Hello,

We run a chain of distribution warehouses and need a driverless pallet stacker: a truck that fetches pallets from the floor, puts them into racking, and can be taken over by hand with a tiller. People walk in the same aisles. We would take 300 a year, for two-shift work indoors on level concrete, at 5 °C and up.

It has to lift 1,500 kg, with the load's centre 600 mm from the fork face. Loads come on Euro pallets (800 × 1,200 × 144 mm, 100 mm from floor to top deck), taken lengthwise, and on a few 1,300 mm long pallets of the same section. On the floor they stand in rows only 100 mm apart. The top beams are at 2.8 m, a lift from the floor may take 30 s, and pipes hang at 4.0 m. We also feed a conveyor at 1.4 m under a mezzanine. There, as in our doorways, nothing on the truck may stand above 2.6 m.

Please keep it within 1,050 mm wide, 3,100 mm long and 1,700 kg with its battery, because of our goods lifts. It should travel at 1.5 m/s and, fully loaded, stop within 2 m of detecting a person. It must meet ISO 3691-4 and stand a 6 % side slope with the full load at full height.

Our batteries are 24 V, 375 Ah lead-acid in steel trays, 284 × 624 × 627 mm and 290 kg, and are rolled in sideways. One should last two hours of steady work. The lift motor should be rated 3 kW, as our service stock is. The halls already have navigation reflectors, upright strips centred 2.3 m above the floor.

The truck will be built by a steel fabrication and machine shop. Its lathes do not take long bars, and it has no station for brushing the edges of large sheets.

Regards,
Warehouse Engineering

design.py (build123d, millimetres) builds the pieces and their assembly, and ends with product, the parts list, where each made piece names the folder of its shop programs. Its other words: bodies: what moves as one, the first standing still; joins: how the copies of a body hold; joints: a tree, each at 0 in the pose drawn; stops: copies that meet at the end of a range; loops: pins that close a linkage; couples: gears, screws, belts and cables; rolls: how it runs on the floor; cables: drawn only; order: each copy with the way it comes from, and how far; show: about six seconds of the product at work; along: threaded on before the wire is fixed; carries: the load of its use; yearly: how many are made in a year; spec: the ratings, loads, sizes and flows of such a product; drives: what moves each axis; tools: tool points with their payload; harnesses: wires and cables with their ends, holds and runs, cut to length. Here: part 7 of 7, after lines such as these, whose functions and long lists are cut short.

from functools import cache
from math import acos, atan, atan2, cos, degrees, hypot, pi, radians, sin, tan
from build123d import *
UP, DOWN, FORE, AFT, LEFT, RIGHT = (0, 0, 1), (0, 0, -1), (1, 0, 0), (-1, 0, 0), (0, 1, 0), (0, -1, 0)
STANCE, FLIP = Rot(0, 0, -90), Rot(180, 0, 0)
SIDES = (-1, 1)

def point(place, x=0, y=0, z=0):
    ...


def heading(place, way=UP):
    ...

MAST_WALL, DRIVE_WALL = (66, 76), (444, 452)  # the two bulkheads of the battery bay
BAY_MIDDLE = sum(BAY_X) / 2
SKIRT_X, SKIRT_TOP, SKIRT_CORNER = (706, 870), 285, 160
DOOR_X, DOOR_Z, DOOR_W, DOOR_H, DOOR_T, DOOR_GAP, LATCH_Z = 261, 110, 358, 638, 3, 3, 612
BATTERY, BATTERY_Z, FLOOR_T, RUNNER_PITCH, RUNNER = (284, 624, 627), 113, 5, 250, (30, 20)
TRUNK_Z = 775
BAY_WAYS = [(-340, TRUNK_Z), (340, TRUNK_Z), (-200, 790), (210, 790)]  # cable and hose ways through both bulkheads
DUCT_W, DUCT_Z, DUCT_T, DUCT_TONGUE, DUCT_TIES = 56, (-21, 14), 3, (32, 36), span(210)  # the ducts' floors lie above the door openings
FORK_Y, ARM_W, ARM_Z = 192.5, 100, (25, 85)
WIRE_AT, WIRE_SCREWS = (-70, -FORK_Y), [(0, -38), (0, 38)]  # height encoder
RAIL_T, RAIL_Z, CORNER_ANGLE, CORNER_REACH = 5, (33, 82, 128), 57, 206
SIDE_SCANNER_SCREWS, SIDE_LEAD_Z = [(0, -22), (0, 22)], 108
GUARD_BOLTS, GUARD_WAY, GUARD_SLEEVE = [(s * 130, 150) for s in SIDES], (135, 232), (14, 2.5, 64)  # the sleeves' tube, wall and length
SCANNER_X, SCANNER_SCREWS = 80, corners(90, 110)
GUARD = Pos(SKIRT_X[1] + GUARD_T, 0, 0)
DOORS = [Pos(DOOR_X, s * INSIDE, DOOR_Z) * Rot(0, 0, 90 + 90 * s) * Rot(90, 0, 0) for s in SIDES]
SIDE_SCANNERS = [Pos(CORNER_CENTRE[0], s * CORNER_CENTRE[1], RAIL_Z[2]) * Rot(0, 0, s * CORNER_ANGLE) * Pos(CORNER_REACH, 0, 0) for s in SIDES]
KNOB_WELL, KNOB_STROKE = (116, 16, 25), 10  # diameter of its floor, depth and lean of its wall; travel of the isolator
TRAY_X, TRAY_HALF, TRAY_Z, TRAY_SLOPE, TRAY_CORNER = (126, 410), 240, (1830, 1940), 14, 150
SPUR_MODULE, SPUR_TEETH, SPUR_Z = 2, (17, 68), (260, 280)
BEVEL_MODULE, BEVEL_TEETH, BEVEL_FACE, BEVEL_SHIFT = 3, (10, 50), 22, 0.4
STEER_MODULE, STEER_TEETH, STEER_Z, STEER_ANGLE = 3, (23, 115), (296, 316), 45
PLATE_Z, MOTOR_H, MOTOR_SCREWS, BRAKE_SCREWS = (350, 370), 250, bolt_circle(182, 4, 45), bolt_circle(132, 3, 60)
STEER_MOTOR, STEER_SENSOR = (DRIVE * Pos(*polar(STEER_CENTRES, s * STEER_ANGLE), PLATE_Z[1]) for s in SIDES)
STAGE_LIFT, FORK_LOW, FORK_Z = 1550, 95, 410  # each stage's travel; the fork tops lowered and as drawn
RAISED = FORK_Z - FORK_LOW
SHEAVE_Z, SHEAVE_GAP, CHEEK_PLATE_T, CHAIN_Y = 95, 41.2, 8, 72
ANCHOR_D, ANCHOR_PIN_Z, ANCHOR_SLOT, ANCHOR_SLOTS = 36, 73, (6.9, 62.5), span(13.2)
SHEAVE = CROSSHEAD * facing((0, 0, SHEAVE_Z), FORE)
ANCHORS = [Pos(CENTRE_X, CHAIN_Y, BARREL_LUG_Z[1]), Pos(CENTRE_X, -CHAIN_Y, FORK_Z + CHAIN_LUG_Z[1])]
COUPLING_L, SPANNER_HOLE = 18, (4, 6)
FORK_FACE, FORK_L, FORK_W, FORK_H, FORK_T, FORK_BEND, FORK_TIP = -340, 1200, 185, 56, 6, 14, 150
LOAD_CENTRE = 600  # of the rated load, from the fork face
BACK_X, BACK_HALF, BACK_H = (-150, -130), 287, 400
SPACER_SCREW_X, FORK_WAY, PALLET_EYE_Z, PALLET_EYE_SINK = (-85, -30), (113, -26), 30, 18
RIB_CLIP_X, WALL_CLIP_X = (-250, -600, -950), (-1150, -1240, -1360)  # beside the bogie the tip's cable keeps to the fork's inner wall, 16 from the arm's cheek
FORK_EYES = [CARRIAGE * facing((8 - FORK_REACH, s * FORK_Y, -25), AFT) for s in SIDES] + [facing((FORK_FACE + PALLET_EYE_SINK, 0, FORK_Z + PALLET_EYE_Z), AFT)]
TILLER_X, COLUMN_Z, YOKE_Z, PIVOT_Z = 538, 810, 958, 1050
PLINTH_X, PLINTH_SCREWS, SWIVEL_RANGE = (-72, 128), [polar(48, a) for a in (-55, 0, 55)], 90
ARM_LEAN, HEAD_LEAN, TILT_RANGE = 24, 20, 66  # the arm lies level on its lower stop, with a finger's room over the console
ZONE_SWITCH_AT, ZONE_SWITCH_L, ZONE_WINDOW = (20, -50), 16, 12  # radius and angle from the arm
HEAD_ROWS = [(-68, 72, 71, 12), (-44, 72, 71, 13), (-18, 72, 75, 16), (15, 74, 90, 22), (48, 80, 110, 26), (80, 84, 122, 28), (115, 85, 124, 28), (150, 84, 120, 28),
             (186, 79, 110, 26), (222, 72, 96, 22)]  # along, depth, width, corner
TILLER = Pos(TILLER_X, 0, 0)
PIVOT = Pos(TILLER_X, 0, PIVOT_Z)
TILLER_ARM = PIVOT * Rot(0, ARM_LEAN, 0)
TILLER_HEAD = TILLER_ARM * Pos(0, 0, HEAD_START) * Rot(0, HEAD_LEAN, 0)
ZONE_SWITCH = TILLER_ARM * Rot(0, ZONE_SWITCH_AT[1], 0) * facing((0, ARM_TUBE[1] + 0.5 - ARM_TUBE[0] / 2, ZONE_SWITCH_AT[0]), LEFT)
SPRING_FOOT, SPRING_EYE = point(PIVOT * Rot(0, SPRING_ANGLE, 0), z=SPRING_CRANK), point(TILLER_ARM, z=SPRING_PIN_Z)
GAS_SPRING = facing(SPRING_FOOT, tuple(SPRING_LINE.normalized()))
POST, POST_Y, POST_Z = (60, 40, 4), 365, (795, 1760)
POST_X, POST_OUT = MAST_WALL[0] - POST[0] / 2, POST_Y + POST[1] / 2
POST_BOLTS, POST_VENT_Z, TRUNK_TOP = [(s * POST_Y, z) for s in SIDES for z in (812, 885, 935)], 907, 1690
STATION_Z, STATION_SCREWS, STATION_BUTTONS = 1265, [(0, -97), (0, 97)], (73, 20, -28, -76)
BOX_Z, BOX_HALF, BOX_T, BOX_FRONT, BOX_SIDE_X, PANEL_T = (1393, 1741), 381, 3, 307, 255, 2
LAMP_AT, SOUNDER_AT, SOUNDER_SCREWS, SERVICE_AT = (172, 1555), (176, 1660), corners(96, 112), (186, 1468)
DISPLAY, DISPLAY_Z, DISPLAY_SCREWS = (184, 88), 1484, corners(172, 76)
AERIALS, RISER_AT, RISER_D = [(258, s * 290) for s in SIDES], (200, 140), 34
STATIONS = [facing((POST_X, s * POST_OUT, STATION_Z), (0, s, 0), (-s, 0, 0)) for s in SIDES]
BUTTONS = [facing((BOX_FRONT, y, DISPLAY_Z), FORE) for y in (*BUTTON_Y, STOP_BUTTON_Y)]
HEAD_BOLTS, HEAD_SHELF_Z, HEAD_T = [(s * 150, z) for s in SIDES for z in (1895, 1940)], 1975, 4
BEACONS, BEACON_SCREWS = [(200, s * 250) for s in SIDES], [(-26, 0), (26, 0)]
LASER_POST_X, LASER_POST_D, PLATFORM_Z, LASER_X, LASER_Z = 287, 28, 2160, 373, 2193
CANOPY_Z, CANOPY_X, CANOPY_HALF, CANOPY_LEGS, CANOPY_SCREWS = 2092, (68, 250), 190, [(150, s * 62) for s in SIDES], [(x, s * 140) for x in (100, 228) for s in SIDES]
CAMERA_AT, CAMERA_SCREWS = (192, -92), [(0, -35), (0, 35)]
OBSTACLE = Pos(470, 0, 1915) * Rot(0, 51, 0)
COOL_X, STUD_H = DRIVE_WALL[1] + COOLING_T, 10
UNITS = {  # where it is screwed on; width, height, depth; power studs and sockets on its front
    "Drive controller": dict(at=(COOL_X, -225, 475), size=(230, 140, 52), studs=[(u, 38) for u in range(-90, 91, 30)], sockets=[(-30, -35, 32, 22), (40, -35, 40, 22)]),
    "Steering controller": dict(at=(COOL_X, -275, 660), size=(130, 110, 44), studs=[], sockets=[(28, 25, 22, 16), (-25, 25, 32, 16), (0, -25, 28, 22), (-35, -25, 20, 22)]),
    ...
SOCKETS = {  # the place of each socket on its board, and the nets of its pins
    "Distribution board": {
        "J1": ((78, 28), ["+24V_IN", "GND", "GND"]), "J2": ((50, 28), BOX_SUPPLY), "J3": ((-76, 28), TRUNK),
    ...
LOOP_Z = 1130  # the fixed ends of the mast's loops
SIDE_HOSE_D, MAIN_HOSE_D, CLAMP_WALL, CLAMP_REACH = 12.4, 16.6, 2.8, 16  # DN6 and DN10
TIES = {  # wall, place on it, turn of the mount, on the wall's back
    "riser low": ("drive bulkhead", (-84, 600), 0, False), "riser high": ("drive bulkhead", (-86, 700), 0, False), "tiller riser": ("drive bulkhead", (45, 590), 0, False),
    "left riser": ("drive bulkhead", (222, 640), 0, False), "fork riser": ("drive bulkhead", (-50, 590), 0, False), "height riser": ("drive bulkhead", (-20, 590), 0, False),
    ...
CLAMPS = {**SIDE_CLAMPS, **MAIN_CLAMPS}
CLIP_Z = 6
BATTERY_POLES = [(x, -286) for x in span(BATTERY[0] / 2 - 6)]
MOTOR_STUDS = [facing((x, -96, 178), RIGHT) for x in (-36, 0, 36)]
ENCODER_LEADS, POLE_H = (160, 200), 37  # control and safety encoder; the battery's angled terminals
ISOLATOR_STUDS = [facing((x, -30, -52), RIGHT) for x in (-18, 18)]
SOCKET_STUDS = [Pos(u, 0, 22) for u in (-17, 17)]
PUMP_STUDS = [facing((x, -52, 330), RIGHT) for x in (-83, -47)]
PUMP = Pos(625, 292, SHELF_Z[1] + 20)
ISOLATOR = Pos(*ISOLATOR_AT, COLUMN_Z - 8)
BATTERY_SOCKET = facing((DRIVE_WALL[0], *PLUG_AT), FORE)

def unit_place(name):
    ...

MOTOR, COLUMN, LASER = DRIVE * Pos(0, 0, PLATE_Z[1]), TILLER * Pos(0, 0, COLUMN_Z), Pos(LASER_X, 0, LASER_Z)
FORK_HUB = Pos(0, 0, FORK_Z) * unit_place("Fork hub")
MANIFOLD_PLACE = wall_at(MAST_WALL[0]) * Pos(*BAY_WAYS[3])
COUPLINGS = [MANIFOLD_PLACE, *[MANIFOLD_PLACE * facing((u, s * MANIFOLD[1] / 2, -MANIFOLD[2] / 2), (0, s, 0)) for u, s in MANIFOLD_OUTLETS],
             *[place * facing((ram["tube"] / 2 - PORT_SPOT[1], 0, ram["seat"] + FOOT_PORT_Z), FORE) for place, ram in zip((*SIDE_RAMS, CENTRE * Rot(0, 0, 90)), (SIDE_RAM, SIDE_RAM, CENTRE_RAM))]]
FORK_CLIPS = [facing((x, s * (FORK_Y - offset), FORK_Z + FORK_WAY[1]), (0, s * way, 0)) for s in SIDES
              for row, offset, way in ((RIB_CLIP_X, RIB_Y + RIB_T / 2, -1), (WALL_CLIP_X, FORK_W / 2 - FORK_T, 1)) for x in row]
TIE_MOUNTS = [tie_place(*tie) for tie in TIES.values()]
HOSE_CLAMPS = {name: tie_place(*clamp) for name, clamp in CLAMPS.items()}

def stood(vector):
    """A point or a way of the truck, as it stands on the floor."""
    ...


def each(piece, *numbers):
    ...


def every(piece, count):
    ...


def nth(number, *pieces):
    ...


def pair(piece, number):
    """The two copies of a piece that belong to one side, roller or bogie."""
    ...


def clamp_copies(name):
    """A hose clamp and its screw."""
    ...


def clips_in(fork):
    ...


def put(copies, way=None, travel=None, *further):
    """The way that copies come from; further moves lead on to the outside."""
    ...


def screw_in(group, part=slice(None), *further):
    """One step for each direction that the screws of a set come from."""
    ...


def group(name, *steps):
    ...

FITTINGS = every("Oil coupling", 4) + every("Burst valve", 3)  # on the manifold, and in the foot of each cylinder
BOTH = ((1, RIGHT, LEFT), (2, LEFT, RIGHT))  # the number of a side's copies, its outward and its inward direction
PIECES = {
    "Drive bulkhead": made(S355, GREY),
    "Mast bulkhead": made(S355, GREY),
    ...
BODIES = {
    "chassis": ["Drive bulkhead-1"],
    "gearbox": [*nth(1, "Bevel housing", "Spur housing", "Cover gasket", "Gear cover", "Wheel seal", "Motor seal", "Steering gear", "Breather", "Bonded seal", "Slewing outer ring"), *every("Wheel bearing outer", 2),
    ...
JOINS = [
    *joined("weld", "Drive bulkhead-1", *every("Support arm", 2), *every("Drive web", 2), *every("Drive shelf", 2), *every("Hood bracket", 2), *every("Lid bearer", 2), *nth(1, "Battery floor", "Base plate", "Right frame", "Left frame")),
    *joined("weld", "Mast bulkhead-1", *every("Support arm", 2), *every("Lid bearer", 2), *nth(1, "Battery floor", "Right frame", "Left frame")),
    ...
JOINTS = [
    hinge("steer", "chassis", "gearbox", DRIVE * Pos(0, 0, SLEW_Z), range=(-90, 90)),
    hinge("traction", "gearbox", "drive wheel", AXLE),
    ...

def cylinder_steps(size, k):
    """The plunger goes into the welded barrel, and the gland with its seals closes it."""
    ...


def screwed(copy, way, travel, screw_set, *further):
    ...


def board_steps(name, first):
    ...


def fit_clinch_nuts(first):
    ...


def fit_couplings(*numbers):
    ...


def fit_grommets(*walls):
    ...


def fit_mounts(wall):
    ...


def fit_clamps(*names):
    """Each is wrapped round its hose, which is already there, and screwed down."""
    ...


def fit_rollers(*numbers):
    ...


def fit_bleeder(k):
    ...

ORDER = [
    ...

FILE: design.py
    # Overhead frame
    group("overhead", put("Box body-1"), put(every("Frame post", 2), AFT, 20), put(every("Nut bar", 2), DOWN, 170), *[step for k, out, inward in BOTH for step in (put(f"Box side-{k}", out, 20), put(f"Guard strip-{k}", inward, 20))], *fit_grommets("posts", "box"),
          put(every("Clinch nut", 20)[12:], AFT, 10), put(every("Clinch nut", 24)[20:], DOWN, 10), *screwed("Roof rib-1", UP, 20, "roof rib"),
          *screwed("Computer-1", FORE, 260, "Computer"), *screwed("Safety controller-1", FORE, 260, "Safety controller"), *board_steps("Interface board", 7), *fit_mounts("box"),
          *[step for k, out, inward in BOTH for step in (
              put(nth(k, "Side lamp", "Reset button"), out, 50), put(pair("Panel nut", k + 3), inward, 45), put(f"Sounder-{k}", inward, 20),
              put(nth(k, "Button station", "Station collar", "Station stop", "Station blue cap", "Station yellow cap", "Station white cap"), out, 20))],
          *screw_in("sounders"), *screw_in("earth"), *screw_in("stations"), put(every("Aerial", 2), UP, 30), put(every("Aerial nut", 2), DOWN, 20)),
    put("@overhead", UP, 200), *[step for k, _, inward in BOTH for step in screw_in("posts", slice(3 * k - 3, 3 * k), Vector(inward) * 80, (0, 0, 200))],
    # Mast
    group("manifold", put("Manifold-1"), *screwed("Bonded seal-2", LEFT, 10, "manifold plug")), *screwed("@manifold", RIGHT, 30, "manifold", (-80, 0, 0)), *fit_couplings(1, 2, 3, 4), *fit_clamps("hose riser", "hose loop"),
    *cylinder_steps("Side", 1), *cylinder_steps("Side", 2), *cylinder_steps("Centre", 1),
    group("inner frame", put("Inner rail-1"), put(every("Inner bridge", 3), FORE, 20), put("Inner rail-2", AFT, 20), put([*every("Ram lug", 2), "Loop screen-1", "Clamp pad-1"], FORE, 20), put(["Ram seat-1", "Ram steady-1"], AFT, 160), put(every("Seat gusset", 2), AFT, 160),
          *[put(pair("Roller stub", k), out, 30) for k, out, _ in BOTH],
          *fit_rollers(1, 2, 3, 4), *fit_mounts("inner bridge")),
    *[group(f"tine {k}", put(f"Fork-{k}"), put(pair("Fork rib", k), DOWN, 60), put(f"Fork shoe-{k}", DOWN, 60)) for k in (1, 2)],
    group("spacer", put("Spacer cover-1"), put("Sensor bracket-1", FORE, 20), put("Light sensor-3", AFT, 70), put("Sensor nut-3", FORE, 50)),
    group("forks", put("Fork back-1"), put("@tine 1", AFT, 20), put("@tine 2", AFT, 20), put(every("Fork gusset", 4), UP, 420), put([*every("Carriage cheek", 2), "Chain lug-1", "Wire lug-1"], FORE, 20),
          *[put(pair("Roller stub", k + 2), out, 30) for k, out, _ in BOTH],
          *fit_rollers(5, 6, 7, 8),
          put(every("Cable bush", 3), FORE, 25), put(every("Cable clip", len(FORK_CLIPS)), DOWN, 50), put(every("Light sensor", 2), AFT, 60), put(every("Sensor nut", 2), FORE, 50), *screwed("@spacer", UP, 420, "spacer cover"), *screwed("Fork hub-1", FORE, 30, "Fork hub"), *fit_mounts("fork back")),
    *[group(f"anchor {k}", put(f"Chain anchor-{k}"), put(f"Chain pin-{k}", FORE, 40), put(f"Chain circlip-{k}", AFT, 15), put(f"Anchor nut-{k}", DOWN, 90)) for k in (1, 2)],
    group("crosshead", put("Crosshead base-1"), put("Crosshead cheek-1", AFT, 20), put("Crosshead cheek-2", FORE, 20)),
    group("sheave", put("Chain wheel-1"), put(nth(1, "Chain bearing outer", "Chain bearing inner"), FORE, 50), put("Sheave washer-1", FORE, 15), put("Sheave washer-2", AFT, 15)),
    group("lifting frame", put("@inner frame"), put("@forks", UP, 1750), *screwed(every("Lift stop", 2), AFT, 160, "carriage stops"), *screwed("@Centre cylinder 1", UP, 1950, "centre foot"), put("Burst valve-3", LEFT, 110, (0, 0, 1950)), *fit_bleeder(3),
          *screwed("@crosshead", UP, 30, "crosshead"), put("@sheave", UP, 180),
          put("Chain wheel pin-1", FORE, 80), put("Circlip-1", AFT, 15), put(every("Chain keeper", 2), FORE, 80), put("@anchor 1", UP, 75), put("@anchor 2", UP, 75), put(each("Anchor nut", 3, 4), DOWN, 50),
          put(every("Anchor lock nut", 2), DOWN, 35), put(every("Split pin", 2), AFT, 30)),
    group("mast", put("Mast sill-1"), *fit_mounts("sill"), put(every("Outer rail", 2), AFT, 20), put("Top bridge-1", FORE, 20), put(every("Mast block", 4), FORE, 80), *[put(f"Side steady-{k}", inward, 20) for k, _, inward in BOTH],
          put(every("Roller ear", 2), AFT, 20), *[put(copies, inward, 40) for k, _, inward in BOTH for copies in (f"Top stub-{k}", nth(k, "Top roller", "Top roller race"), f"Top circlip-{k}")],
          put("@Side cylinder 1", UP, 2000), put("@Side cylinder 2", UP, 2000), *screw_in("side feet"), *fit_couplings(5, 6), *fit_clamps("hose left", "hose right"), *screwed("@lifting frame", UP, 2100, "ram lugs")),
    *screwed("@mast", AFT, 400, "mast", (0, 0, 200)), *screwed("Height encoder-1", AFT, 150, "height encoder"),
    *fit_clamps("hose drop", "short hose", "hose in", "hose out", "hose low"), *screwed("Mast guard-1", FORE, 20, "mast guard"),
    # Sensor head
    group("laser", put("Laser plate-1"), *screwed("Navigation laser-1", UP, 20, "laser")),
    group("sensor head", put("Head bracket-1"), put("Tray flange-1", FORE, 300),
          put(["Laser post-1", "Scanner cheek-1", *every("Canopy leg", 2)], UP, 100), put("Post collar-1", UP, 140), put("Canopy plate-1", UP, 90), put("Laser platform-1", UP, 20),
          put("Collar knob-1", FORE, 30), *screw_in("head earth"), *fit_grommets("shelf"),
          *screwed("Canopy-1", UP, 20, "canopy"), *screwed("Camera-1", RIGHT, 200, "camera"), *[put(nth(k, "Beacon", "Beacon lens"), UP, 20) for k in (1, 2)], *screw_in("beacons"),
          *screwed("Obstacle scanner-1", RIGHT, 30, "obstacle scanner"), put(every("Levelling stud", 4), UP, 30), put(every("Levelling nut", 4), UP, 90), put(each("Levelling nut", 5, 6, 7, 8), UP, 80),
          put("@laser", UP, 70), put(each("Levelling nut", 9, 10, 11, 12), UP, 60)),
    *screwed("@sensor head", FORE, 300, "head bracket"), *screwed("Sensor tray-1", DOWN, 70, "tray", (420, 0, 0)),
    group("panel", put("Fascia-1"), *fit_clinch_nuts(1), *screwed(nth(1, "Display", "Display glass"), FORE, 60, "display"), put([*nth(1, "Key switch", "Yellow button", "Green button"), *every("Blue button", 2)], FORE, 50),
          put(nth(1, "Stop button", "Stop head"), FORE, 50), put(every("Panel nut", 6), AFT, 50)),
    *screwed("@panel", FORE, 100, "fascia"), group("cover", put("Box cover-1"), *fit_clinch_nuts(7)), *screwed("@cover", FORE, 100, "box cover"),
    # Battery, doors and covers
    put("Battery-1", RIGHT, 760), put("Battery plug-1", AFT, 50, (0, 0, 200)),
    *[step for k, out, inward in BOTH for step in (
        put(f"Battery stop-{k}", UP, 10, Vector(out) * 130), *screw_in("battery stops", slice(k - 1, None, 2), Vector(out) * 150),
        group(f"door {k}", put(f"Battery door-{k}"), put(f"Door tongue-{k}", inward, 10)),
        {**put(f"@door {k}", UP, 12, Vector(out) * 100), "turn": {"at": point(STANCE * DOORS[k - 1], z=DOOR_T), "axis": stood(FORE), "angle": -15 * out[1]}},
        put(f"Latch tongue-{k}", DOWN, 25, Vector(inward) * 70, (0, 0, 300)), put(f"Latch head-{k}", out, 30))],
    put("Console-1", UP, 140), put("Tiller plinth-1", UP, 50), *screw_in("plinth", slice(None), (0, 0, 60)), put("Isolator knob-1", UP, 40),
    group("lid", put("Battery lid-1"), *screwed("Lid handle-1", UP, 20, "handle")), put("@lid", UP, 120),
    # Tiller
    group("yoke", put("Tiller yoke-1"), *[put(f"Yoke cheek-{k}", out, 20) for k, out, _ in BOTH]), *screwed("@yoke", UP, 30, "yoke"),
    group("arm", put("Tiller tube-1"), put(every("Tiller ear", 2), heading(TILLER_ARM, DOWN), 50), put(nth(1, "Gas spring tube", "Gas spring rod"), heading(GAS_SPRING, DOWN), 180),
          put(pair("Spring spacer", 2), heading(TILLER_ARM), 70), put("Spring pin-2", LEFT, 70), put("Zone switch-1", LEFT, 10), put("Switch nut-1", LEFT, 15)),
    put("@arm", heading(TILLER_ARM), 100), put("Tiller pin-1", LEFT, 80), put("Tilt stop pin-1", LEFT, 80), put(pair("Spring spacer", 1), FORE, 40), put("Spring pin-1", LEFT, 80),
    *[put(f"Shroud spacer-{k}", out, 35) for k, out, _ in BOTH], put("Tiller shroud-1", UP, 70, (11, 0, 50), Vector(heading(TILLER_ARM)) * 200), *screw_in("shroud"),
    put("Upper shell-1", heading(TILLER_HEAD, AFT), 70), *screwed("Lower shell-1", heading(TILLER_HEAD, FORE), 70, "tiller head"), *screw_in("shells"),
    *screwed(["Drive switch-1", "Belly button-1", *every("Butterfly", 2)], heading(TILLER_HEAD), 90, "drive switch"),
    group("keypad", put("Keypad cover-1"), put("Key mat-1", heading(TILLER_HEAD, FORE), 20), *screwed("Tiller board-1", heading(TILLER_HEAD, FORE), 20, "Tiller board")),
    *screwed("@keypad", heading(TILLER_HEAD, AFT), 40, "keypad"),
    # The hood goes on last, and comes off by its four screws
    *screwed("Hood-1", FORE, 620, "hood"),
    # The load
    put("Pallet-1", AFT, 1250), put("Carton-1", UP, 20),
]

#
# Rails
#   B+         battery, 24 V, 100 A mean and 350 A peak: plug, isolator, 300 A fuse, main contactor, drive controller, and by a 40 A tap the steering controller
#   +24V_IN    converter behind the 20 A fuse, 24 V, 8.4 A of its 12.5; plug-in blade fuses on the distribution board part it into the next five
#   +24V_BOX   2.6 A on 4 A: terminal, lamps, beacons, sounders, obstacle scanner, key switch and through it both motor controllers' KEY
#   +24V_NAV   1.8 A on 3 A: computer with laser and camera
#   +24V_SAFE  2.5 A on 4 A: safety controller and its outputs (contactor coil, brake), safety encoder, mirror contact
#   +24V_SCAN  1.2 A on 3 A: front and side scanners
#   +24V       0.3 A on 2 A: steering and height encoders, tiller board, tiller angle sensor, fork sensors
#   GND        bonded to B- by one wire, at the battery socket. Brake, KEY and the angle sensor return through their controller's B- lead and this bond;
#              no signal core joins GND to a motor controller, so none lies in parallel with a B- lead.
#   The heavy leads are entered with their heating current: traction takes 140 A for a third of the time, the pump 170 A for an eighth.
# Drivers and inputs
#   Drive controller     traction motor (350 A peak), its control encoder, the low side of its brake, pump motor (270 A peak), lowering valve, fork sensors,
#                        and the pressure sensor, which ends a lift at 110 % of the rated load and a descent when the chain goes slack
#   Steering controller  steering motor (22 A rated, 50 A peak) and its encoder, tiller angle sensor
#   Tiller board         travel switch with its direction and belly contacts, lift, lower and horn keys, and the zone switch that brakes at both ends of the tilt
#   CAN bus              both controllers, steering and height encoders, tiller board, safety controller, computer, terminal, interface board
# Stop circuit
#   The three stop buttons lie in series on two channels (STOP_A, STOP_B). With the scanners' outputs they reach the safety controller, which
#   drops the contactor (COIL), the controller's ENABLE and the brake's feed (BRAKE+), so that the brake closes by its springs whatever the
#   drive controller does. It restarts only if the contactor's MIRROR contact has closed. The red isolator knob cuts the battery itself.
# Fields and modes
#   From the safety encoder (SPEED) and the steering encoder the safety controller chooses the scanners' fields (SET): 1.9 m at full speed,
#   0.7 m widened to the left or to the right in a curve at 0.8 m/s, and 0.2 m at 0.3 m/s for docking.
#   From the two-channel height encoder it limits the speed in both modes: full speed with the forks under 0.5 m, 0.8 m/s to the end of the
#   free lift, and above that 0.3 m/s with ramps of 0.2 m/s2. That is 0.11 m/s2 sideways at most, a quarter of what tips the rated load at full height.
#   The key feeds both motor controllers (KEY) in both of its on positions. AUTO gives the truck to the computer; MANUAL gives it to the
#   tiller alone, with stop buttons and scanners live. The 0.2 m field then guards the operator's feet: toward him the truck creeps at 0.3 m/s
#   and stops within 0.1 m once a foot is in it; only away from him does it go at walking pace, or move with that field taken.


def end(copy, by, at, out, **more):
    return {"on": copy, "by": by, "at": stood(at), "out": stood(out), **more}


def end_at(copy, by, place, z=0, way=UP, **more):
    return end(copy, by, point(place, z=z), heading(place, way), **more)


def lug(copy, place, out):
    return end(copy, "ring M8", point(place, z=STUD_H), out, row=heading(STANCE * place))


def unit_lug(name, number, out):
    return lug(f"{name}-1", unit_place(name) * Pos(*UNITS[name]["studs"][number], UNITS[name]["size"][2]), out)


def unit_plug(name, number, by, **more):
    place = unit_place(name) * Pos(*UNITS[name]["sockets"][number][:2], UNITS[name]["size"][2])
    return end_at(f"{name}-1", by, place, STUD_H, row=stood(LEFT), keyed="coded insert", **more)


def board_plugs(board, *refs):
    keyed = "a housing of another size for each pin order" if board == DISTRIBUTION else "coloured housing and label"
    return {ref: {"board": f"{board}-1", "ref": ref, "keyed": keyed} for ref in refs}


def lead(kind, start, finish, nets, amps, pins=None, far=None):
    """A cable whose cores carry these nets from pins to far pins; both count from 1 if they are left out."""
    in_turn = range(1, len(nets) + 1)
    cores = [[net, str(pin), str(to), CORE_COLOURS[k], NET_AMPS.get(net, amps if k < 2 or net == "GND" else 0.05)] for k, (net, pin, to) in enumerate(zip(nets, pins or in_turn, far or in_turn))]
    return {"kind": f"{len(nets)}x{kind}", "from": start, "to": finish, "cores": cores}


def board_lead(board, ref, finish, amps, pins=None, kind="0.25 twisted-pair cable", far=None):
    nets = SOCKETS[board][ref][1]
    return lead(kind, ref, finish, [nets[pin - 1] for pin in pins] if pins else nets, amps, pins, far)


def ready_made(kind, diameter, start, finish, amps=0):
    return {"kind": kind, "d": diameter, "from": start, "to": finish, "amps": amps}


def tied(bundle, *names, **more):
    """Ties on the mounts of these names, round a bundle of that diameter."""
    numbers = {name: list(TIES).index(name) for name in names}
    return {name: {"tie": f"Tie mount-{k + 1}", "at": point(STANCE * TIE_MOUNTS[k], z=8.3 + bundle / 2), "along": heading(STANCE * TIE_MOUNTS[k], LEFT), **more} for name, k in numbers.items()}


def clamped(name, diameter):
    clamp, screw = clamp_copies(name)
    return hold(point(HOSE_CLAMPS[name], z=diameter / 2 + CLAMP_WALL), heading(HOSE_CLAMPS[name], LEFT), by=clamp, after=screw)


def hold(at, along, **how):
    return {"at": stood(at), "along": stood(along), **how}


def run(*via, **more):
    return {"via": [stood(stop) if isinstance(stop, tuple) else stop for stop in via], **more}


def harness(name, after, ends, holds, runs, cables=(), wires=()):
    return {"name": name, "after": after, "ends": ends, "holds": holds, "runs": runs, "cables": list(cables), "wires": list(wires)}


def power_lead(name, net, size, amps, start, finish, *way, after="@column"):
    return harness(name, after, {"a": start, "b": finish}, {}, [run("a", *way, "b")], wires=[[net, "a.1", "b.1", size, amps]])


def hose(name, kind, foot, couplings, first, *way):
    """Its first end is screwed on while mast and chassis are apart, the other once the mast stands."""
    ends = {key: end_at(copy, "fitting", COUPLINGS[k - 1], COUPLING_L, drawn=FITTINGS[k - 1], **({} if key == first else {"after": "@mast"})) for key, copy, k in zip("ab", ("Manifold-1", foot), couplings)}
    return harness(name, ends[first]["drawn"], ends, {stop: clamped(stop, kind["d"]) for stop in way if stop in CLAMPS}, [run("a", *way, "b")], [kind])


def across_bay(number):
    """Through a way of the drive bulkhead and over the battery."""
    return [(x, *BAY_WAYS[number]) for x in (DRIVE_WALL[1] + 8, DRIVE_WALL[0] - 20, BAY_MIDDLE)]


def in_duct(bundle, wall):
    return tied(bundle, f"{wall} in", f"{wall} out")


def along_duct(number, wall):
    """Through a way of the drive bulkhead, and straight from one tie of a duct to the other."""
    return [across_bay(number)[0], f"{wall} in", DUCT_TIES[1] - DUCT_TIES[0] + 0.3, f"{wall} out"]


def out_of_post(s):
    return [(POST_X - 8, s * POST_Y, TRUNK_TOP - 70), (POST_X + 2, s * POST_Y, TRUNK_TOP - 14), (MAST_WALL[0], s * POST_Y, TRUNK_TOP), (100, s * 350, TRUNK_TOP - 20)]


def up_post(s):
    return [(MAST_WALL[0], s * POST_Y, TRUNK_Z), (POST_X - 4, s * POST_Y, POST_Z[0] + 10), (POST_X - 12, s * POST_Y, STATION_Z), *out_of_post(s)]


def from_station(s):
    return [(POST_X + 6, s * (POST_Y - 4), STATION_Z + 30), *out_of_post(s)]


def to_side_scanner(s):
    corner = lambda radius, z: point(SIDE_SCANNERS[s > 0], radius - CORNER_REACH, 0, z - RAIL_Z[2])
    return [(765, s * 238, 392), (802, s * 268, 335), corner(105, 170), corner(125, SIDE_LEAD_Z + 6), corner(SKIRT_CORNER - 4, SIDE_LEAD_Z)]


def side_scanner_end(k):
    return end(f"Side scanner-{k}", "M8 8", point(SIDE_SCANNERS[k - 1], -30, 0, SIDE_LEAD_Z - RAIL_Z[2]), heading(SIDE_SCANNERS[k - 1], AFT))


def into_fork(s):
    y, z = s * FORK_WAY[0], FORK_Z + FORK_WAY[1]
    return [(-100, y - 12 * s, z + 14), (BACK_X[1], y, z), (BACK_X[0] - 20, y, z)]


def tip_harness(k, net, first):
    s, row = SIDES[k - 1], RIB_CLIP_X + WALL_CLIP_X
    ends = {"hub": end("Fork hub-1", "lead", point(FORK_HUB, 40 * s, -13.5, 10), DOWN), "sensor": end_at(f"Light sensor-{k}", "M8 4", FORK_EYES[k - 1], -42, DOWN)}
    holds = {f"clip {n}": hold(point(place, z=CLIP_Z), AFT, by=clip) for n, (clip, place) in enumerate(zip(clips_in(k), FORK_CLIPS[(k - 1) * len(row):]), 1)}
    lengths = [first, *[a - b + 0.3 for a, b in zip(row, row[1:])]]
    way = [stop for stretch in zip(lengths, holds) for stop in stretch]
    return harness(f"Fork tip {k}", "Fork hub-1", ends, holds, [run("hub", way[0], *into_fork(s), *way[1:], 140, "sensor")], [lead("0.25 cable", "hub", "sensor", ["+24V", "GND", net], 0.03, far=SENSOR_PINS)])


def lamp_harness(k, side, ref, first, *lengths):
    s = SIDES[k - 1]
    back = lambda copy, by, depth, spot: end(f"{copy}-{k}", by, (spot[0], s * (POST_OUT - depth), spot[1]), (0, -s, 0))
    ends = {"lamp": back("Side lamp", "lead", 22, LAMP_AT), "sounder": back("Sounder", "lead", 46, SOUNDER_AT), "button": back("Reset button", "lead", 40, SERVICE_AT)}
    return harness(f"Lamps {side}", f"Sounder-{k}", {**board_plugs(INTERFACE, ref), **ends}, tied(8, f"lamps {side}"),
                   [run(ref, first, f"lamps {side}"), *[run(f"lamps {side}", length, name) for name, length in zip(ends, lengths)]],
                   [board_lead(INTERFACE, ref, name, 0.2, (2 * n + 1, 2 * n + 2), "0.25 cable") for n, name in enumerate(ends)])


DISTRIBUTION, INTERFACE = "Distribution board", "Interface board"
# IEC 60947-5-2 has plus on pin 1, 0 V on 3 and the outputs on 4 and 2; CiA 303-1 has plus on 2, 0 V on 3, CAN high on 4 and low on 5
SENSOR_PINS, CAN_PINS = (1, 3, 4, 2, 5, 6, 7, 8), (2, 3, 4, 5)
NET_AMPS = {"BRAKE+": 1.7, "BRAKE-": 1.7, "COIL": 0.5, "MIRROR": 0.05, "PALLET": 0.05, "ANGLE_0V": 0.05}
SIDE_HOSE = ready_made("thermoplastic hydraulic mast hose SAE 100R18 DN6, 210 bar, least bend radius 35", SIDE_HOSE_D, "a", "b")
MAIN_HOSE = ready_made("thermoplastic hydraulic mast hose SAE 100R18 DN10, 210 bar, least bend radius 50", MAIN_HOSE_D, "a", "b")

CORE_COLOURS = ["brown", "blue", "white", "black", "grey", "pink", "green", "yellow", "red", "violet", "orange", "grey-pink", "red-blue", "white-green", "brown-green", "white-yellow",
                "yellow-brown", "white-grey", "grey-brown", "white-pink"]
PANEL_PINS = {"Key switch-1": (1, 2, 3, 4), "Yellow button-1": (5, 6), "Blue button-1": (7, 8), "Green button-1": (9, 10), "Blue button-2": (11, 12), "Stop button-1": (13, 14, 15, 16)}
HARNESSES = [
    *[power_lead(f"Battery {pole}", net, f"50 mm2 flex {colour}", 100, end("Battery-1", "mould", (BAY_MIDDLE + x, y + 13, BATTERY_Z + BATTERY[2] - 13), LEFT),
                 end("Battery plug-1", "mould", point(BATTERY_SOCKET, u, 0, -110), AFT), *way, after="Battery plug-1")
      for pole, net, colour, (x, y), u, way in (("plus", "B+", "red", BATTERY_POLES[0], 17, (620, (192, -180, 730), (205, 90, 765))), ("minus", "B-", "black", BATTERY_POLES[1], -17, (540, (320, -180, 730), (272, 60, 770))))],
    power_lead("Socket to isolator", "B+", "50 mm2 flex red", 100, lug("Battery socket-1", BATTERY_SOCKET * SOCKET_STUDS[1], DOWN), lug("Isolator-1", ISOLATOR * ISOLATOR_STUDS[0], AFT), 175, (520, 140, 730)),
    power_lead("Isolator to fuse", "B+", "50 mm2 flex red", 100, lug("Isolator-1", ISOLATOR * ISOLATOR_STUDS[1], DOWN), unit_lug("Main fuse", 1, LEFT), 245, (620, 115, 688), (530, 100, 678)),
    power_lead("Fuse to contactor", "B+", "50 mm2 flex red", 92, unit_lug("Main fuse", 0, RIGHT), unit_lug("Contactor", 1, LEFT), 97),
    power_lead("Contactor to controller", "B+", "50 mm2 flex red", 85, unit_lug("Contactor", 0, (0, -1, -1)), unit_lug("Drive controller", 3, UP), 170),
    power_lead("Controller return", "B-", "50 mm2 flex black", 92, lug("Battery socket-1", BATTERY_SOCKET * SOCKET_STUDS[0], DOWN), unit_lug("Drive controller", 4, UP), 445, (500, 80, 715), (528, 0, 640), (535, -140, 590)),
    *[power_lead(f"Traction phase {phase}", phase, "35 mm2 flex black", 80, unit_lug("Drive controller", k, UP), lug("Traction motor-1", MOTOR * MOTOR_STUDS[2 - k], UP), length, (600 - 18 * k, -215 + 16 * k, 612 - 14 * k))
      for k, (phase, length) in enumerate(zip("UVW", (330, 270, 220)))],
    power_lead("Pump plus", "P+", "35 mm2 flex red", 60, unit_lug("Drive controller", 5, (0, 1, 2)), lug("Pump unit-1", PUMP * PUMP_STUDS[0], DOWN), 495, (528, -90, 566), (530, 150, 570)),
    power_lead("Pump minus", "P-", "35 mm2 flex black", 60, unit_lug("Drive controller", 6, (0, 1, 1)), lug("Pump unit-1", PUMP * PUMP_STUDS[1], DOWN), 470, (534, -60, 548), (545, 150, 552)),
    harness("Steering supply", "@column", {"plus": unit_lug("Contactor", 2, UP), "minus": unit_lug("Drive controller", 4, DOWN), "plug": unit_plug("Steering controller", 0, "XT90")}, {},
            [run("plus", 135, (550, -205, 725), "plug"), run("minus", 315, (560, -205, 480), (590, -240, 560), (575, -247, 670), "plug")],
            wires=[["B+", "plus.1", "plug.1", "6 mm2 flex red", 22], ["B-", "minus.1", "plug.2", "6 mm2 flex black", 22]]),
    harness("Converter supply", "@column", {"plus": unit_lug("Main fuse", 2, DOWN), "minus": lug("Battery socket-1", BATTERY_SOCKET * SOCKET_STUDS[0], UP), "plug": unit_plug("Converter", 0, "XT60")}, {},
            [run("plus", 210, (505, 30, 618), (555, 85, 620), "plug"), run("minus", 290, (500, 112, 822), (545, 125, 770), (560, 120, 650), "plug")],
            wires=[["B+", "plus.1", "plug.1", "AWG12 flex red", 11], ["B-", "minus.1", "plug.2", "AWG12 flex black", 11]]),
    harness("Control supply", "@column", {**board_plugs(DISTRIBUTION, "J1"), "plug": unit_plug("Converter", 1, "Deutsch 2"), "bond": lug("Battery socket-1", BATTERY_SOCKET * SOCKET_STUDS[0], (0, -2, -1))}, {},
            [run("J1", 210, (572, 150, 570), "plug", cover="twisted"), run("J1", 335, (520, 105, 520), (505, 80, 600), (478, 82, 730), "bond")],
            wires=[["+24V_IN", "J1.1", "plug.1", "AWG14 red", 8.4], ["GND", "J1.2", "plug.2", "AWG14 black", 8.4], ["GND>B-", "J1.3", "bond.1", "AWG12 flex black", 2.8]]),
    *[harness(f"{name} signals", "@column", {**board_plugs(DISTRIBUTION, ref), "plug": unit_plug(name, socket, plug)}, {}, [run(ref, *way, "plug")], [board_lead(DISTRIBUTION, ref, "plug", 0.5, kind="0.34 twisted-pair cable")])
      for name, ref, socket, plug, way in (("Drive controller", "J8", 1, "Deutsch 12", (240, (535, -75, 442), (585, -145, 440))), ("Steering controller", "J9", 2, "Deutsch 6", (430, (540, -85, 475), (590, -200, 500), (590, -275, 600))),
                                           ("Contactor", "J10", 0, "Deutsch 4", (310, (530, -50, 500), (565, -95, 600), (588, -130, 635))))],
    harness("Steering motor", "@column", {"plug": unit_plug("Steering controller", 1, "Powerpole 3"), "motor": end_at("Steering motor-1", "lead", STEER_MOTOR, 252)}, {}, [run("plug", 355, (700, -240, 700), "motor", cover="braid")],
            wires=[[net, f"plug.{k}", f"motor.{k}", f"AWG10 flex {CORE_COLOURS[k]}", 22] for k, net in enumerate(("SU", "SV", "SW"), 1)]),
    harness("Steering motor encoder", "@column", {"plug": unit_plug("Steering controller", 3, "Deutsch 4"), "motor": end("Steering motor-1", "lead", point(STEER_MOTOR, -30, 0, 228), AFT)}, {},
            [run("plug", 305, (650, -250, 620), "motor")], [lead("0.34 screened cable", "plug", "motor", ["+5V", "0V", "SA", "SB"], 0.05)]),
    harness("Encoder and valve", "@column",
            {"plug": unit_plug("Drive controller", 0, "Deutsch 8"), "encoder": end("Traction motor-1", "lead", point(MOTOR, 92, 0, ENCODER_LEADS[0]), FORE),
             "valve": end("Pump unit-1", "lead", point(PUMP, 90, -20, 292), FORE), "pressure": end("Pump unit-1", "lead", point(PUMP, 90, 24, 292), FORE)}, tied(11, "motor side", "motor front"),
            [run("plug", 185, (590, -200, 400), "motor side", 190, (735, -85, 388), "motor front", 235, (790, 40, 450), "encoder"), run("motor front", 485, (790, 70, 500), (775, 240, 660), "valve"),
             run("motor front", 510, (795, 80, 490), (775, 270, 650), "pressure")],
            [lead("0.34 screened cable", "plug", "encoder", ["+5V", "0V", "A", "B"], 0.05), lead("0.34 cable", "plug", "pressure", ["LOOP+", "PRESSURE"], 0.02, (5, 6)),
             lead("0.75 cable", "plug", "valve", ["VALVE+", "VALVE-"], 1.2, (7, 8))]),
    harness("Brake and safety encoder", "@column",
            {**board_plugs(DISTRIBUTION, "J15"), "encoder": end("Traction motor-1", "lead", point(MOTOR, 92, 0, ENCODER_LEADS[1]), FORE), "brake": end("Brake-1", "lead", point(MOTOR, 74, 0, MOTOR_H + 38), FORE)},
            tied(9, "motor left"), [run("J15", 210, (520, 75, 415), (570, 118, 388), "motor left", 335, (715, 105, 410), (765, 45, 540), "encoder"), run("motor left", 410, (710, 108, 415), (750, 45, 630), "brake")],
            [board_lead(DISTRIBUTION, "J15", "encoder", 0.05, (1, 4, 2, 3), "0.25 screened cable"), board_lead(DISTRIBUTION, "J15", "brake", 1.7, (5, 6), "0.5 cable")]),
    harness("Right scanner", "@column", {**board_plugs(DISTRIBUTION, "J11"), "scanner": side_scanner_end(1)}, tied(7, "plate right"),
            [run("J11", 355, (515, -30, 410), (570, -165, 388), "plate right", 475, *to_side_scanner(-1), "scanner")], [board_lead(DISTRIBUTION, "J11", "scanner", 0.2, far=SENSOR_PINS)]),
    harness("Front and left scanners", "@column",
            {**board_plugs(DISTRIBUTION, "J12", "J13", "J14"), "left": side_scanner_end(2), "encoder": end_at("Steering encoder-1", "M12 5", STEER_SENSOR, 64),
             "front": end("Front scanner-1", "M12 8", point(GUARD, SCANNER_X - 20, 90, GUARD_WAY[1]), LEFT)}, tied(13, "plate back", "plate left"),
            [run("J12", 145, "plate back"), run("J13", 130, "plate back"), run("J14", 125, "plate back", 115, "plate left", 510, *to_side_scanner(1), "left"), run("plate left", 245, (715, 148, 440), (735, 146, 520), "encoder"),
             run("plate left", 500, (745, 88, 392), (830, 75, 392), (846, 90, 340), (828, 125, 262), (SKIRT_X[1], *GUARD_WAY), (905, 165, GUARD_WAY[1]), "front")],
            [board_lead(DISTRIBUTION, "J12", "front", 0.8, far=SENSOR_PINS), board_lead(DISTRIBUTION, "J13", "left", 0.2, far=SENSOR_PINS), board_lead(DISTRIBUTION, "J14", "encoder", 0.1, far=CAN_PINS)]),
    harness("Tiller angle", "@column", {**board_plugs(DISTRIBUTION, "J7"), "sensor": end("Angle sensor-1", "lead", point(COLUMN, -24, 0, -28), DOWN)}, {},
            [run("J7", 345, (510, 10, 520), (512, 0, 700), "sensor")], [board_lead(DISTRIBUTION, "J7", "sensor", 0.05)]),
    harness("Tiller", "@column", {**board_plugs(DISTRIBUTION, "J6"), **board_plugs("Tiller board", "J1")}, tied(5, "tiller riser"),
            [run("J6", 120, "tiller riser", 915, (520, 15, 640), point(COLUMN, z=-50), point(COLUMN, z=60), point(TILLER, z=YOKE_Z + 10), point(PIVOT, -18, 12, -5), point(TILLER_ARM, -16, 14, 60),
                 point(TILLER_ARM, -14, 14, 170), point(TILLER_HEAD, 0, 15, 35), point(TILLER_HEAD, 15, 10, 110), "J1")], [board_lead(DISTRIBUTION, "J6", "J1", 0.1, kind="0.25 twisted-pair robot cable")]),
    harness("Zone switch", "@arm", {**board_plugs("Tiller board", "J3"), "switch": end_at("Zone switch-1", "lead", ZONE_SWITCH, ZONE_SWITCH_L)}, {},
            [run("switch", 380, point(TILLER_ARM, -17, 3, 35), point(TILLER_ARM, -16, -6, 100), point(TILLER_ARM, -14, -12, 170), point(TILLER_HEAD, 0, -14, 35), point(TILLER_HEAD, 0, -16, 90), "J3", cover="sleeve")],
            wires=[[net, f"J3.{k + 1}", f"switch.{k + 1}", f"AWG26 {CORE_COLOURS[k]}", 0.01] for k, net in enumerate(SOCKETS["Tiller board"]["J3"][1])]),
    harness("Travel switch", "Drive switch-1", {**board_plugs("Tiller board", "J2"), "switch": end_at("Drive switch-1", "lead", TILLER_HEAD, HEAD_ROWS[-1][0] - 19, DOWN)}, {}, [run("J2", 130, point(TILLER_HEAD, 18, -25, 150), "switch")],
            wires=[[net, f"J2.{k + 1}", f"switch.{k + 1}", f"AWG26 {CORE_COLOURS[k]}", 0.01] for k, net in enumerate(SOCKETS["Tiller board"]["J2"][1])]),
    harness("Signal trunk", "@overhead", {**board_plugs(DISTRIBUTION, "J3"), **board_plugs(INTERFACE, "J2", "J7"), "station": end_at("Button station-1", "lead", STATIONS[0], way=DOWN)},
            {**tied(9, "riser low", "riser high"), **in_duct(9, "signal duct"), **tied(13, "box right", "board right")},
            [run("J3", 160, "riser low", 101, "riser high", 430, (475, -130, 768), (495, -290, 775), *along_duct(0, "signal duct"), 1180, *up_post(-1), "box right", 180, "board right", 165, "J2"),
             run("station", 615, *from_station(-1), "box right"), run("board right", 150, "J7")],
            [board_lead(DISTRIBUTION, "J3", "J2", 1), board_lead(INTERFACE, "J7", "station", 0.1)]),
    harness("Supply trunk", "@overhead", {**board_plugs(DISTRIBUTION, "J2"), **board_plugs(INTERFACE, "J1", "J8"), "station": end_at("Button station-2", "lead", STATIONS[1], way=DOWN)},
            {**tied(12, "left riser"), **in_duct(12, "supply duct"), **tied(14, "box left", "board left")},
            [run("J2", 230, (490, 190, 550), "left riser", 340, (475, 250, 745), (490, 310, 772), *along_duct(1, "supply duct"), 1185, *up_post(1), "box left", 180, "board left", 140, "J1"),
             run("station", 615, *from_station(1), "box left"), run("board left", 150, "J8")],
            [*[board_lead(DISTRIBUTION, "J2", "J1", amps, pins, "0.75 cable", pins) for amps, pins in ((2.6, (1, 4)), (2.5, (2, 5)), (1.8, (3, 6)))], board_lead(INTERFACE, "J8", "station", 0.1)]),
    harness("Height encoder", "Height encoder-1", {**board_plugs(DISTRIBUTION, "J5"), "encoder": end("Height encoder-1", "lead", (WIRE_AT[0] + 52, WIRE_AT[1], ARM_Z[1] + 27), FORE)},
            {**tied(5, "height riser", "mast middle", "mast foot"), **in_duct(5, "height duct"), **tied(5, "sill", after="Burst valve-2")},
            [run("J5", 135, "height riser", 430, (490, -80, 720), (490, -170, 785), *along_duct(2, "height duct"), 285, (MAST_WALL[0], *BAY_WAYS[2]), (44, -160, 775), "mast middle", 342, "mast foot", 255, (48, -106, 200), (34, -112, 130), "sill", 72, "encoder")],
            [board_lead(DISTRIBUTION, "J5", "encoder", 0.1)]),
    # Two hanging loops follow the inner mast and the carriage
    harness("Fork", "Height encoder-1", {**board_plugs(DISTRIBUTION, "J4"), "hub": end("Fork hub-1", "lead", point(FORK_HUB, 0, 13.5, 10), UP)},
            {**tied(7, "fork riser", "cable riser", "cable loop", after="Oil coupling-4"), **in_duct(7, "fork duct"), **tied(7, "cable in", "cable out", "carriage", "hub tie", after="Burst valve-3")},
            [run("J4", 150, "fork riser", 410, (485, -90, 735), (485, -170, 795), *along_duct(2, "fork duct"), 250, (MAST_WALL[0], *BAY_WAYS[2]), (45, -200, 840), "cable riser", 340, (50, -196, LOOP_Z), (42, -234, LOOP_Z + 48), "cable loop",
                 1850, (31, -272, 400), (30, -210, 290), (24, -135, 400), "cable in", 205, (10, -188, 1065), "cable out", 1200, (-14, -245, 380), (-65, -245, 320), (-115, -245, 380), "carriage",
                 430, (-118, -190, 830), (-118, 10, 830), "hub tie", 255, "hub")], [board_lead(DISTRIBUTION, "J4", "hub", 0.1, kind="0.5 robot cable")]),
    tip_harness(1, "TIP_R", 325), tip_harness(2, "TIP_L", 250),
    harness("Pallet sensor", "Fork hub-1", {"hub": end("Fork hub-1", "lead", point(FORK_HUB, 0, -13.5, 10), DOWN), "sensor": end_at("Light sensor-3", "M8 4", FORK_EYES[2], -42, DOWN)}, {},
            [run("hub", 227, (-100, 25, FORK_Z + PALLET_EYE_Z), *[(x, 0, FORK_Z + PALLET_EYE_Z) for x in BACK_X[::-1]], "sensor")], [lead("0.25 cable", "hub", "sensor", ["+24V", "GND", "PALLET"], 0.03, far=SENSOR_PINS)]),
    harness("Pressure hose", "Height encoder-1", {"a": end("Pump unit-1", "fitting", point(PUMP, 20, -27, 315), UP), "b": end_at("Oil coupling-1", "fitting", MANIFOLD_PLACE, COUPLING_L)}, {},
            [run("a", 660, (605, 220, 772), *across_bay(3), "b")], [MAIN_HOSE]),
    hose("Right cylinder hose", SIDE_HOSE, "Side foot-1", (2, 5), "b", 439, "hose drop", 238, (56, 150, 140), "hose left", 180.5, "hose right", 200),
    hose("Left cylinder hose", SIDE_HOSE, "Side foot-2", (3, 6), "b", 441, "short hose", 220, (48, 200, 172)),
    hose("Centre cylinder hose", MAIN_HOSE, "Centre foot-1", (4, 7), "a",
         107.5, "hose riser", 395, (54, 150, LOOP_Z), (42, 212, LOOP_Z + 64), "hose loop", 1720, (28, 274, 420), (28, 198, 245), (28, 122, 420), "hose in", 212, (10, 190, 1070), "hose out", 755.3, "hose low", 250, (-18, 180, 165)),
    *[harness(name, f"{INTERFACE}-1", {**board_plugs(INTERFACE, ref), "plug": unit_plug(unit, socket, plug)}, {}, [run(ref, length, "plug")], [board_lead(INTERFACE, ref, "plug", amps, far=far)])
      for name, ref, unit, socket, plug, amps, far, length in (("Safety controller", "J3", "Safety controller", 0, "Micro-Fit 2x8", 2.5, None, 220),
                                                               ("Fields and modes", "J12", "Safety controller", 1, "Micro-Fit 2x5", 0.05, None, 240), ("Computer", "J4", "Computer", 0, "M12 5", 1.8, CAN_PINS, 185))],
    lamp_harness(1, "right", "J9", 145, 240, 315, 195), lamp_harness(2, "left", "J10", 145, 240, 315, 195),
    *[harness(f"Aerial {k}", f"Aerial nut-{k}", {"plug": unit_plug("Computer", k, "SMA"), "aerial": end(f"Aerial-{k}", "lead", (*AERIALS[k - 1], BOX_Z[1] - 14), DOWN)}, {},
              [run("plug", *way, "aerial")], [ready_made("coax", 2.8, "plug", "aerial")]) for k, way in ((1, (150,)), (2, (605, (250, -120, 1690), (262, 220, 1680))))],
    harness("Terminal", "@panel", {**board_plugs(INTERFACE, "J5"), "display": end("Display-1", "M12 5", (BOX_FRONT - 42, 0, DISPLAY_Z), AFT)}, {}, [run("J5", 205, (160, -45, 1450), "display")], [board_lead(INTERFACE, "J5", "display", 0.2, far=CAN_PINS)]),
    harness("Panel buttons", "@panel", {**board_plugs(INTERFACE, "J6"), **{f"b{k}": end_at(copy, "ferrule", BUTTONS[k], -40, DOWN, pitch=4, row=stood(LEFT)) for k, copy in enumerate(PANEL_PINS)}},
            {"floor": hold((170, 45, BOX_Z[0] + BOX_T + 4), FORE, by="tape", on="Box body-1")},
            [run("J6", 105, "floor"), *[run("floor", length, f"b{k}", cover="spiral") for k, length in enumerate((320, 275, 235, 225, 260, 175))]],
            wires=[[SOCKETS[INTERFACE]["J6"][1][pin - 1], f"J6.{pin}", f"b{k}.{n}", f"AWG24 {CORE_COLOURS[pin - 1]}", 0.2] for k, pins in enumerate(PANEL_PINS.values()) for n, pin in enumerate(pins, 1)]),
    harness("Sensor head", "Sensor tray-1",
            {**board_plugs(INTERFACE, "J11"), "laser port": unit_plug("Computer", 3, "M12 8"), "camera port": unit_plug("Computer", 4, "M12 8"),
             **{f"beacon {k}": end(f"Beacon-{k}", "JST XH 2", (*BEACONS[k - 1], HEAD_SHELF_Z), DOWN) for k in (1, 2)}, "camera": end("Camera-1", "M12 8", (*CAMERA_AT, CANOPY_Z - 56), DOWN),
             "laser": end("Navigation laser-1", "M12 8", point(LASER, -60, 0, 30), AFT, fitted_in_place=True), "scanner": end("Obstacle scanner-1", "lead", point(OBSTACLE, -31, 0, 12), heading(OBSTACLE, AFT))},
            {**tied(8, "head"), "roof": hold((*RISER_AT, BOX_Z[1] - 12), UP), "tray": hold((*RISER_AT, TRAY_Z[0] + 38), UP)},
            [run("J11", 130, "head", 240, (130, 80, 1700), (185, 125, 1690), "roof"), run("laser port", 395, (225, -120, 1660), (215, 90, 1660), "roof"), run("camera port", 330, (210, -80, 1670), (205, 90, 1670), "roof"),
             run("roof", 139, "tray", cover="conduit 23"), run("tray", 180, (200, 185, 1945), (200, 230, 1950), "beacon 2"), run("tray", 440, (205, 60, 1925), (200, -225, 1950), "beacon 1"),
             run("tray", 330, (190, 70, 1935), (190, -40, 1915), "camera"), run("tray", 350, (260, 100, 1935), (400, 0, 1955), "scanner"),
             run("tray", 535, (235, 85, 1925), (280, 15, 1930), (LASER_POST_X, 0, HEAD_SHELF_Z), (LASER_POST_X + 5, 0, PLATFORM_Z - 50), (LASER_POST_X - 14, 0, PLATFORM_Z - 17), (232, 0, PLATFORM_Z + 25), "laser")],
            [board_lead(INTERFACE, "J11", "beacon 1", 0.2, (1, 2), "0.25 cable"), board_lead(INTERFACE, "J11", "beacon 2", 0.2, (3, 4), "0.25 cable"), board_lead(INTERFACE, "J11", "scanner", 0.2, (5, 6, 7, 8)),
             ready_made("white Cat6 cable with supply pairs", 5.5, "laser port", "laser", 0.5), ready_made("Cat6 cable with supply pairs", 5.5, "camera port", "camera", 0.3)]),
]


def cord(diameter, finish, *through):
    return {"d": diameter, "finish": finish, "through": [[body, stood(at), stood(way)] for body, at, way in through]}


product = {
    "name": "Driverless tiller pallet stacker",
    "yearly": 300,
    "pieces": {name: spec if "bought" in spec else {"folder": name.lower().replace(" ", "_"), **spec} for name, spec in PIECES.items()},
    "bodies": BODIES,
    "joins": JOINS,
    "joints": JOINTS,
    "stops": [
        *[{"joint": "tiller swivel", "at": s * SWIVEL_RANGE, "between": ["Tiller spindle-1", "Tiller column-1"]} for s in SIDES],
        *[{"joint": "tiller tilt", "at": angle, "between": ["Tiller ear-1", "Tilt stop pin-1"]} for angle in (0, TILT_RANGE)],
        {"joint": "mast lift", "at": 0, "between": ["Inner bridge-1", "Mast sill-1"]},
        {"joint": "mast lift", "at": STAGE_LIFT, "between": ["Side guide-1", "Side gland-1"]},
        {"joint": "free lift", "at": -RAISED, "between": ["Fork back-1", "Support arm-1"]},
        {"joint": "free lift", "at": STAGE_LIFT - RAISED, "between": ["Carriage cheek-1", "Lift stop-1"]},
        *[{"joint": "isolator", "at": at, "between": ["Isolator stem-1", "Isolator-1"]} for at in (-KNOB_STROKE, 0)],
    ],
    "loops": [{"between": ["gas spring tube", "tiller"], "at": stood(SPRING_EYE), "axis": stood(LEFT)}],
    "couples": [
        {"follows": "pinion shaft", "drive": "traction", "ratio": -BEVEL_TEETH[1] / BEVEL_TEETH[0], "between": ["Bevel pinion-1", "Crown wheel-1"]},
        {"follows": "rotor", "drive": "pinion shaft", "ratio": -SPUR_TEETH[1] / SPUR_TEETH[0], "between": ["Motor pinion-1", "Spur gear-1"]},
        {"follows": "steering pinion", "drive": "steer", "ratio": -STEER_TEETH[1] / STEER_TEETH[0], "between": ["Steering pinion-1", "Steering gear-1"]},
        {"follows": "encoder pinion", "drive": "steer", "ratio": -STEER_TEETH[1] / STEER_TEETH[0], "between": ["Encoder pinion-1", "Steering gear-1"]},
        {"follows": "centre ram", "drive": "free lift", "ratio": 0.5, "cable": True},  # it is the ram that drives the carriage, by the leaf chain
    ],
    "drives": [
        {"joint": "traction", "by": ["Traction motor-1", "Traction rotor-1"], "rated": 220, "peak": 480, "speed": 847, "brake": True, "with": "steer"},
        {"joint": "steer", "by": ["Steering motor-1", "Steering shaft-1"], "rated": 230, "peak": 450, "speed": 80},
        {"joint": "free lift", "by": ["Centre barrel-1", "Centre plunger-1"], "rated": 21200, "peak": 25400, "speed": 130, "brake": True},
        {"joint": "mast lift", "by": ["Side barrel-1", "Side plunger-1"], "rated": 21200, "peak": 25400, "speed": 130, "brake": True},
    ],
    "tools": [{"on": "Fork-1", "at": stood((FORK_FACE - LOAD_CENTRE, 0, FORK_Z)), "payload_kg": 1500}],  # level with the fork tops, midway between the two
    "carries": [{"on": every("Fork", 2), "newtons": 14715}],
    "rolls": {"along": stood(FORE), "driven_by": "traction",
              "wheels": [["traction", "Drive tyre-1"], *[[f"load roller {k}", f"Load roller-{k}"] for k in range(1, 5)], *[[f"castor wheel {k}", f"Castor wheel-{k}"] for k in (1, 2)]]},
    "cables": [
        # The leaf chain, ISO 4347 LH1244 with 19.05 pitch and 98 kN, drawn as a cord
        cord(18, "blackened steel", ("inner mast", point(ANCHORS[0], z=ANCHOR_PIN_Z + 10), UP), ("centre ram", point(SHEAVE, x=CHAIN_Y), UP), ("centre ram", point(SHEAVE, y=CHAIN_Y), RIGHT),
             ("centre ram", point(SHEAVE, x=-CHAIN_Y), DOWN), ("carriage", point(ANCHORS[1], z=ANCHOR_PIN_Z + 10), DOWN)),
        # The height encoder's draw wire
        cord(1, "steel", ("chassis", (*WIRE_AT, ARM_Z[1] + 96), UP), ("carriage", (*WIRE_AT, FORK_Z + BACK_H - 40), UP)),
    ],
    "harnesses": HARNESSES,
    "order": ORDER,
    "show": [
        {"move": {"traction": -360}, "seconds": 1.2},
        {"move": {"free lift": STAGE_LIFT - RAISED}, "seconds": 1.2},
        {"move": {"mast lift": STAGE_LIFT}, "seconds": 1.2},
        {"move": {"mast lift": 0}, "seconds": 0.8},
        {"move": {"free lift": 0}, "seconds": 0.8},
        {"move": {"tiller tilt": 45, "tiller swivel": 60, "steer": 60}, "seconds": 0.7},
        {"move": {"tiller tilt": 0, "tiller swivel": 0, "steer": 0}, "seconds": 0.7},
        {"move": {"traction": 0}, "seconds": 1.2},
    ],
    "spec": {"grams": 1480000, "volts": 24, "watts": 3000, "size": [910, None, 2358]},  # the mass is an estimate, with the battery; the watts are the pump motor's
}
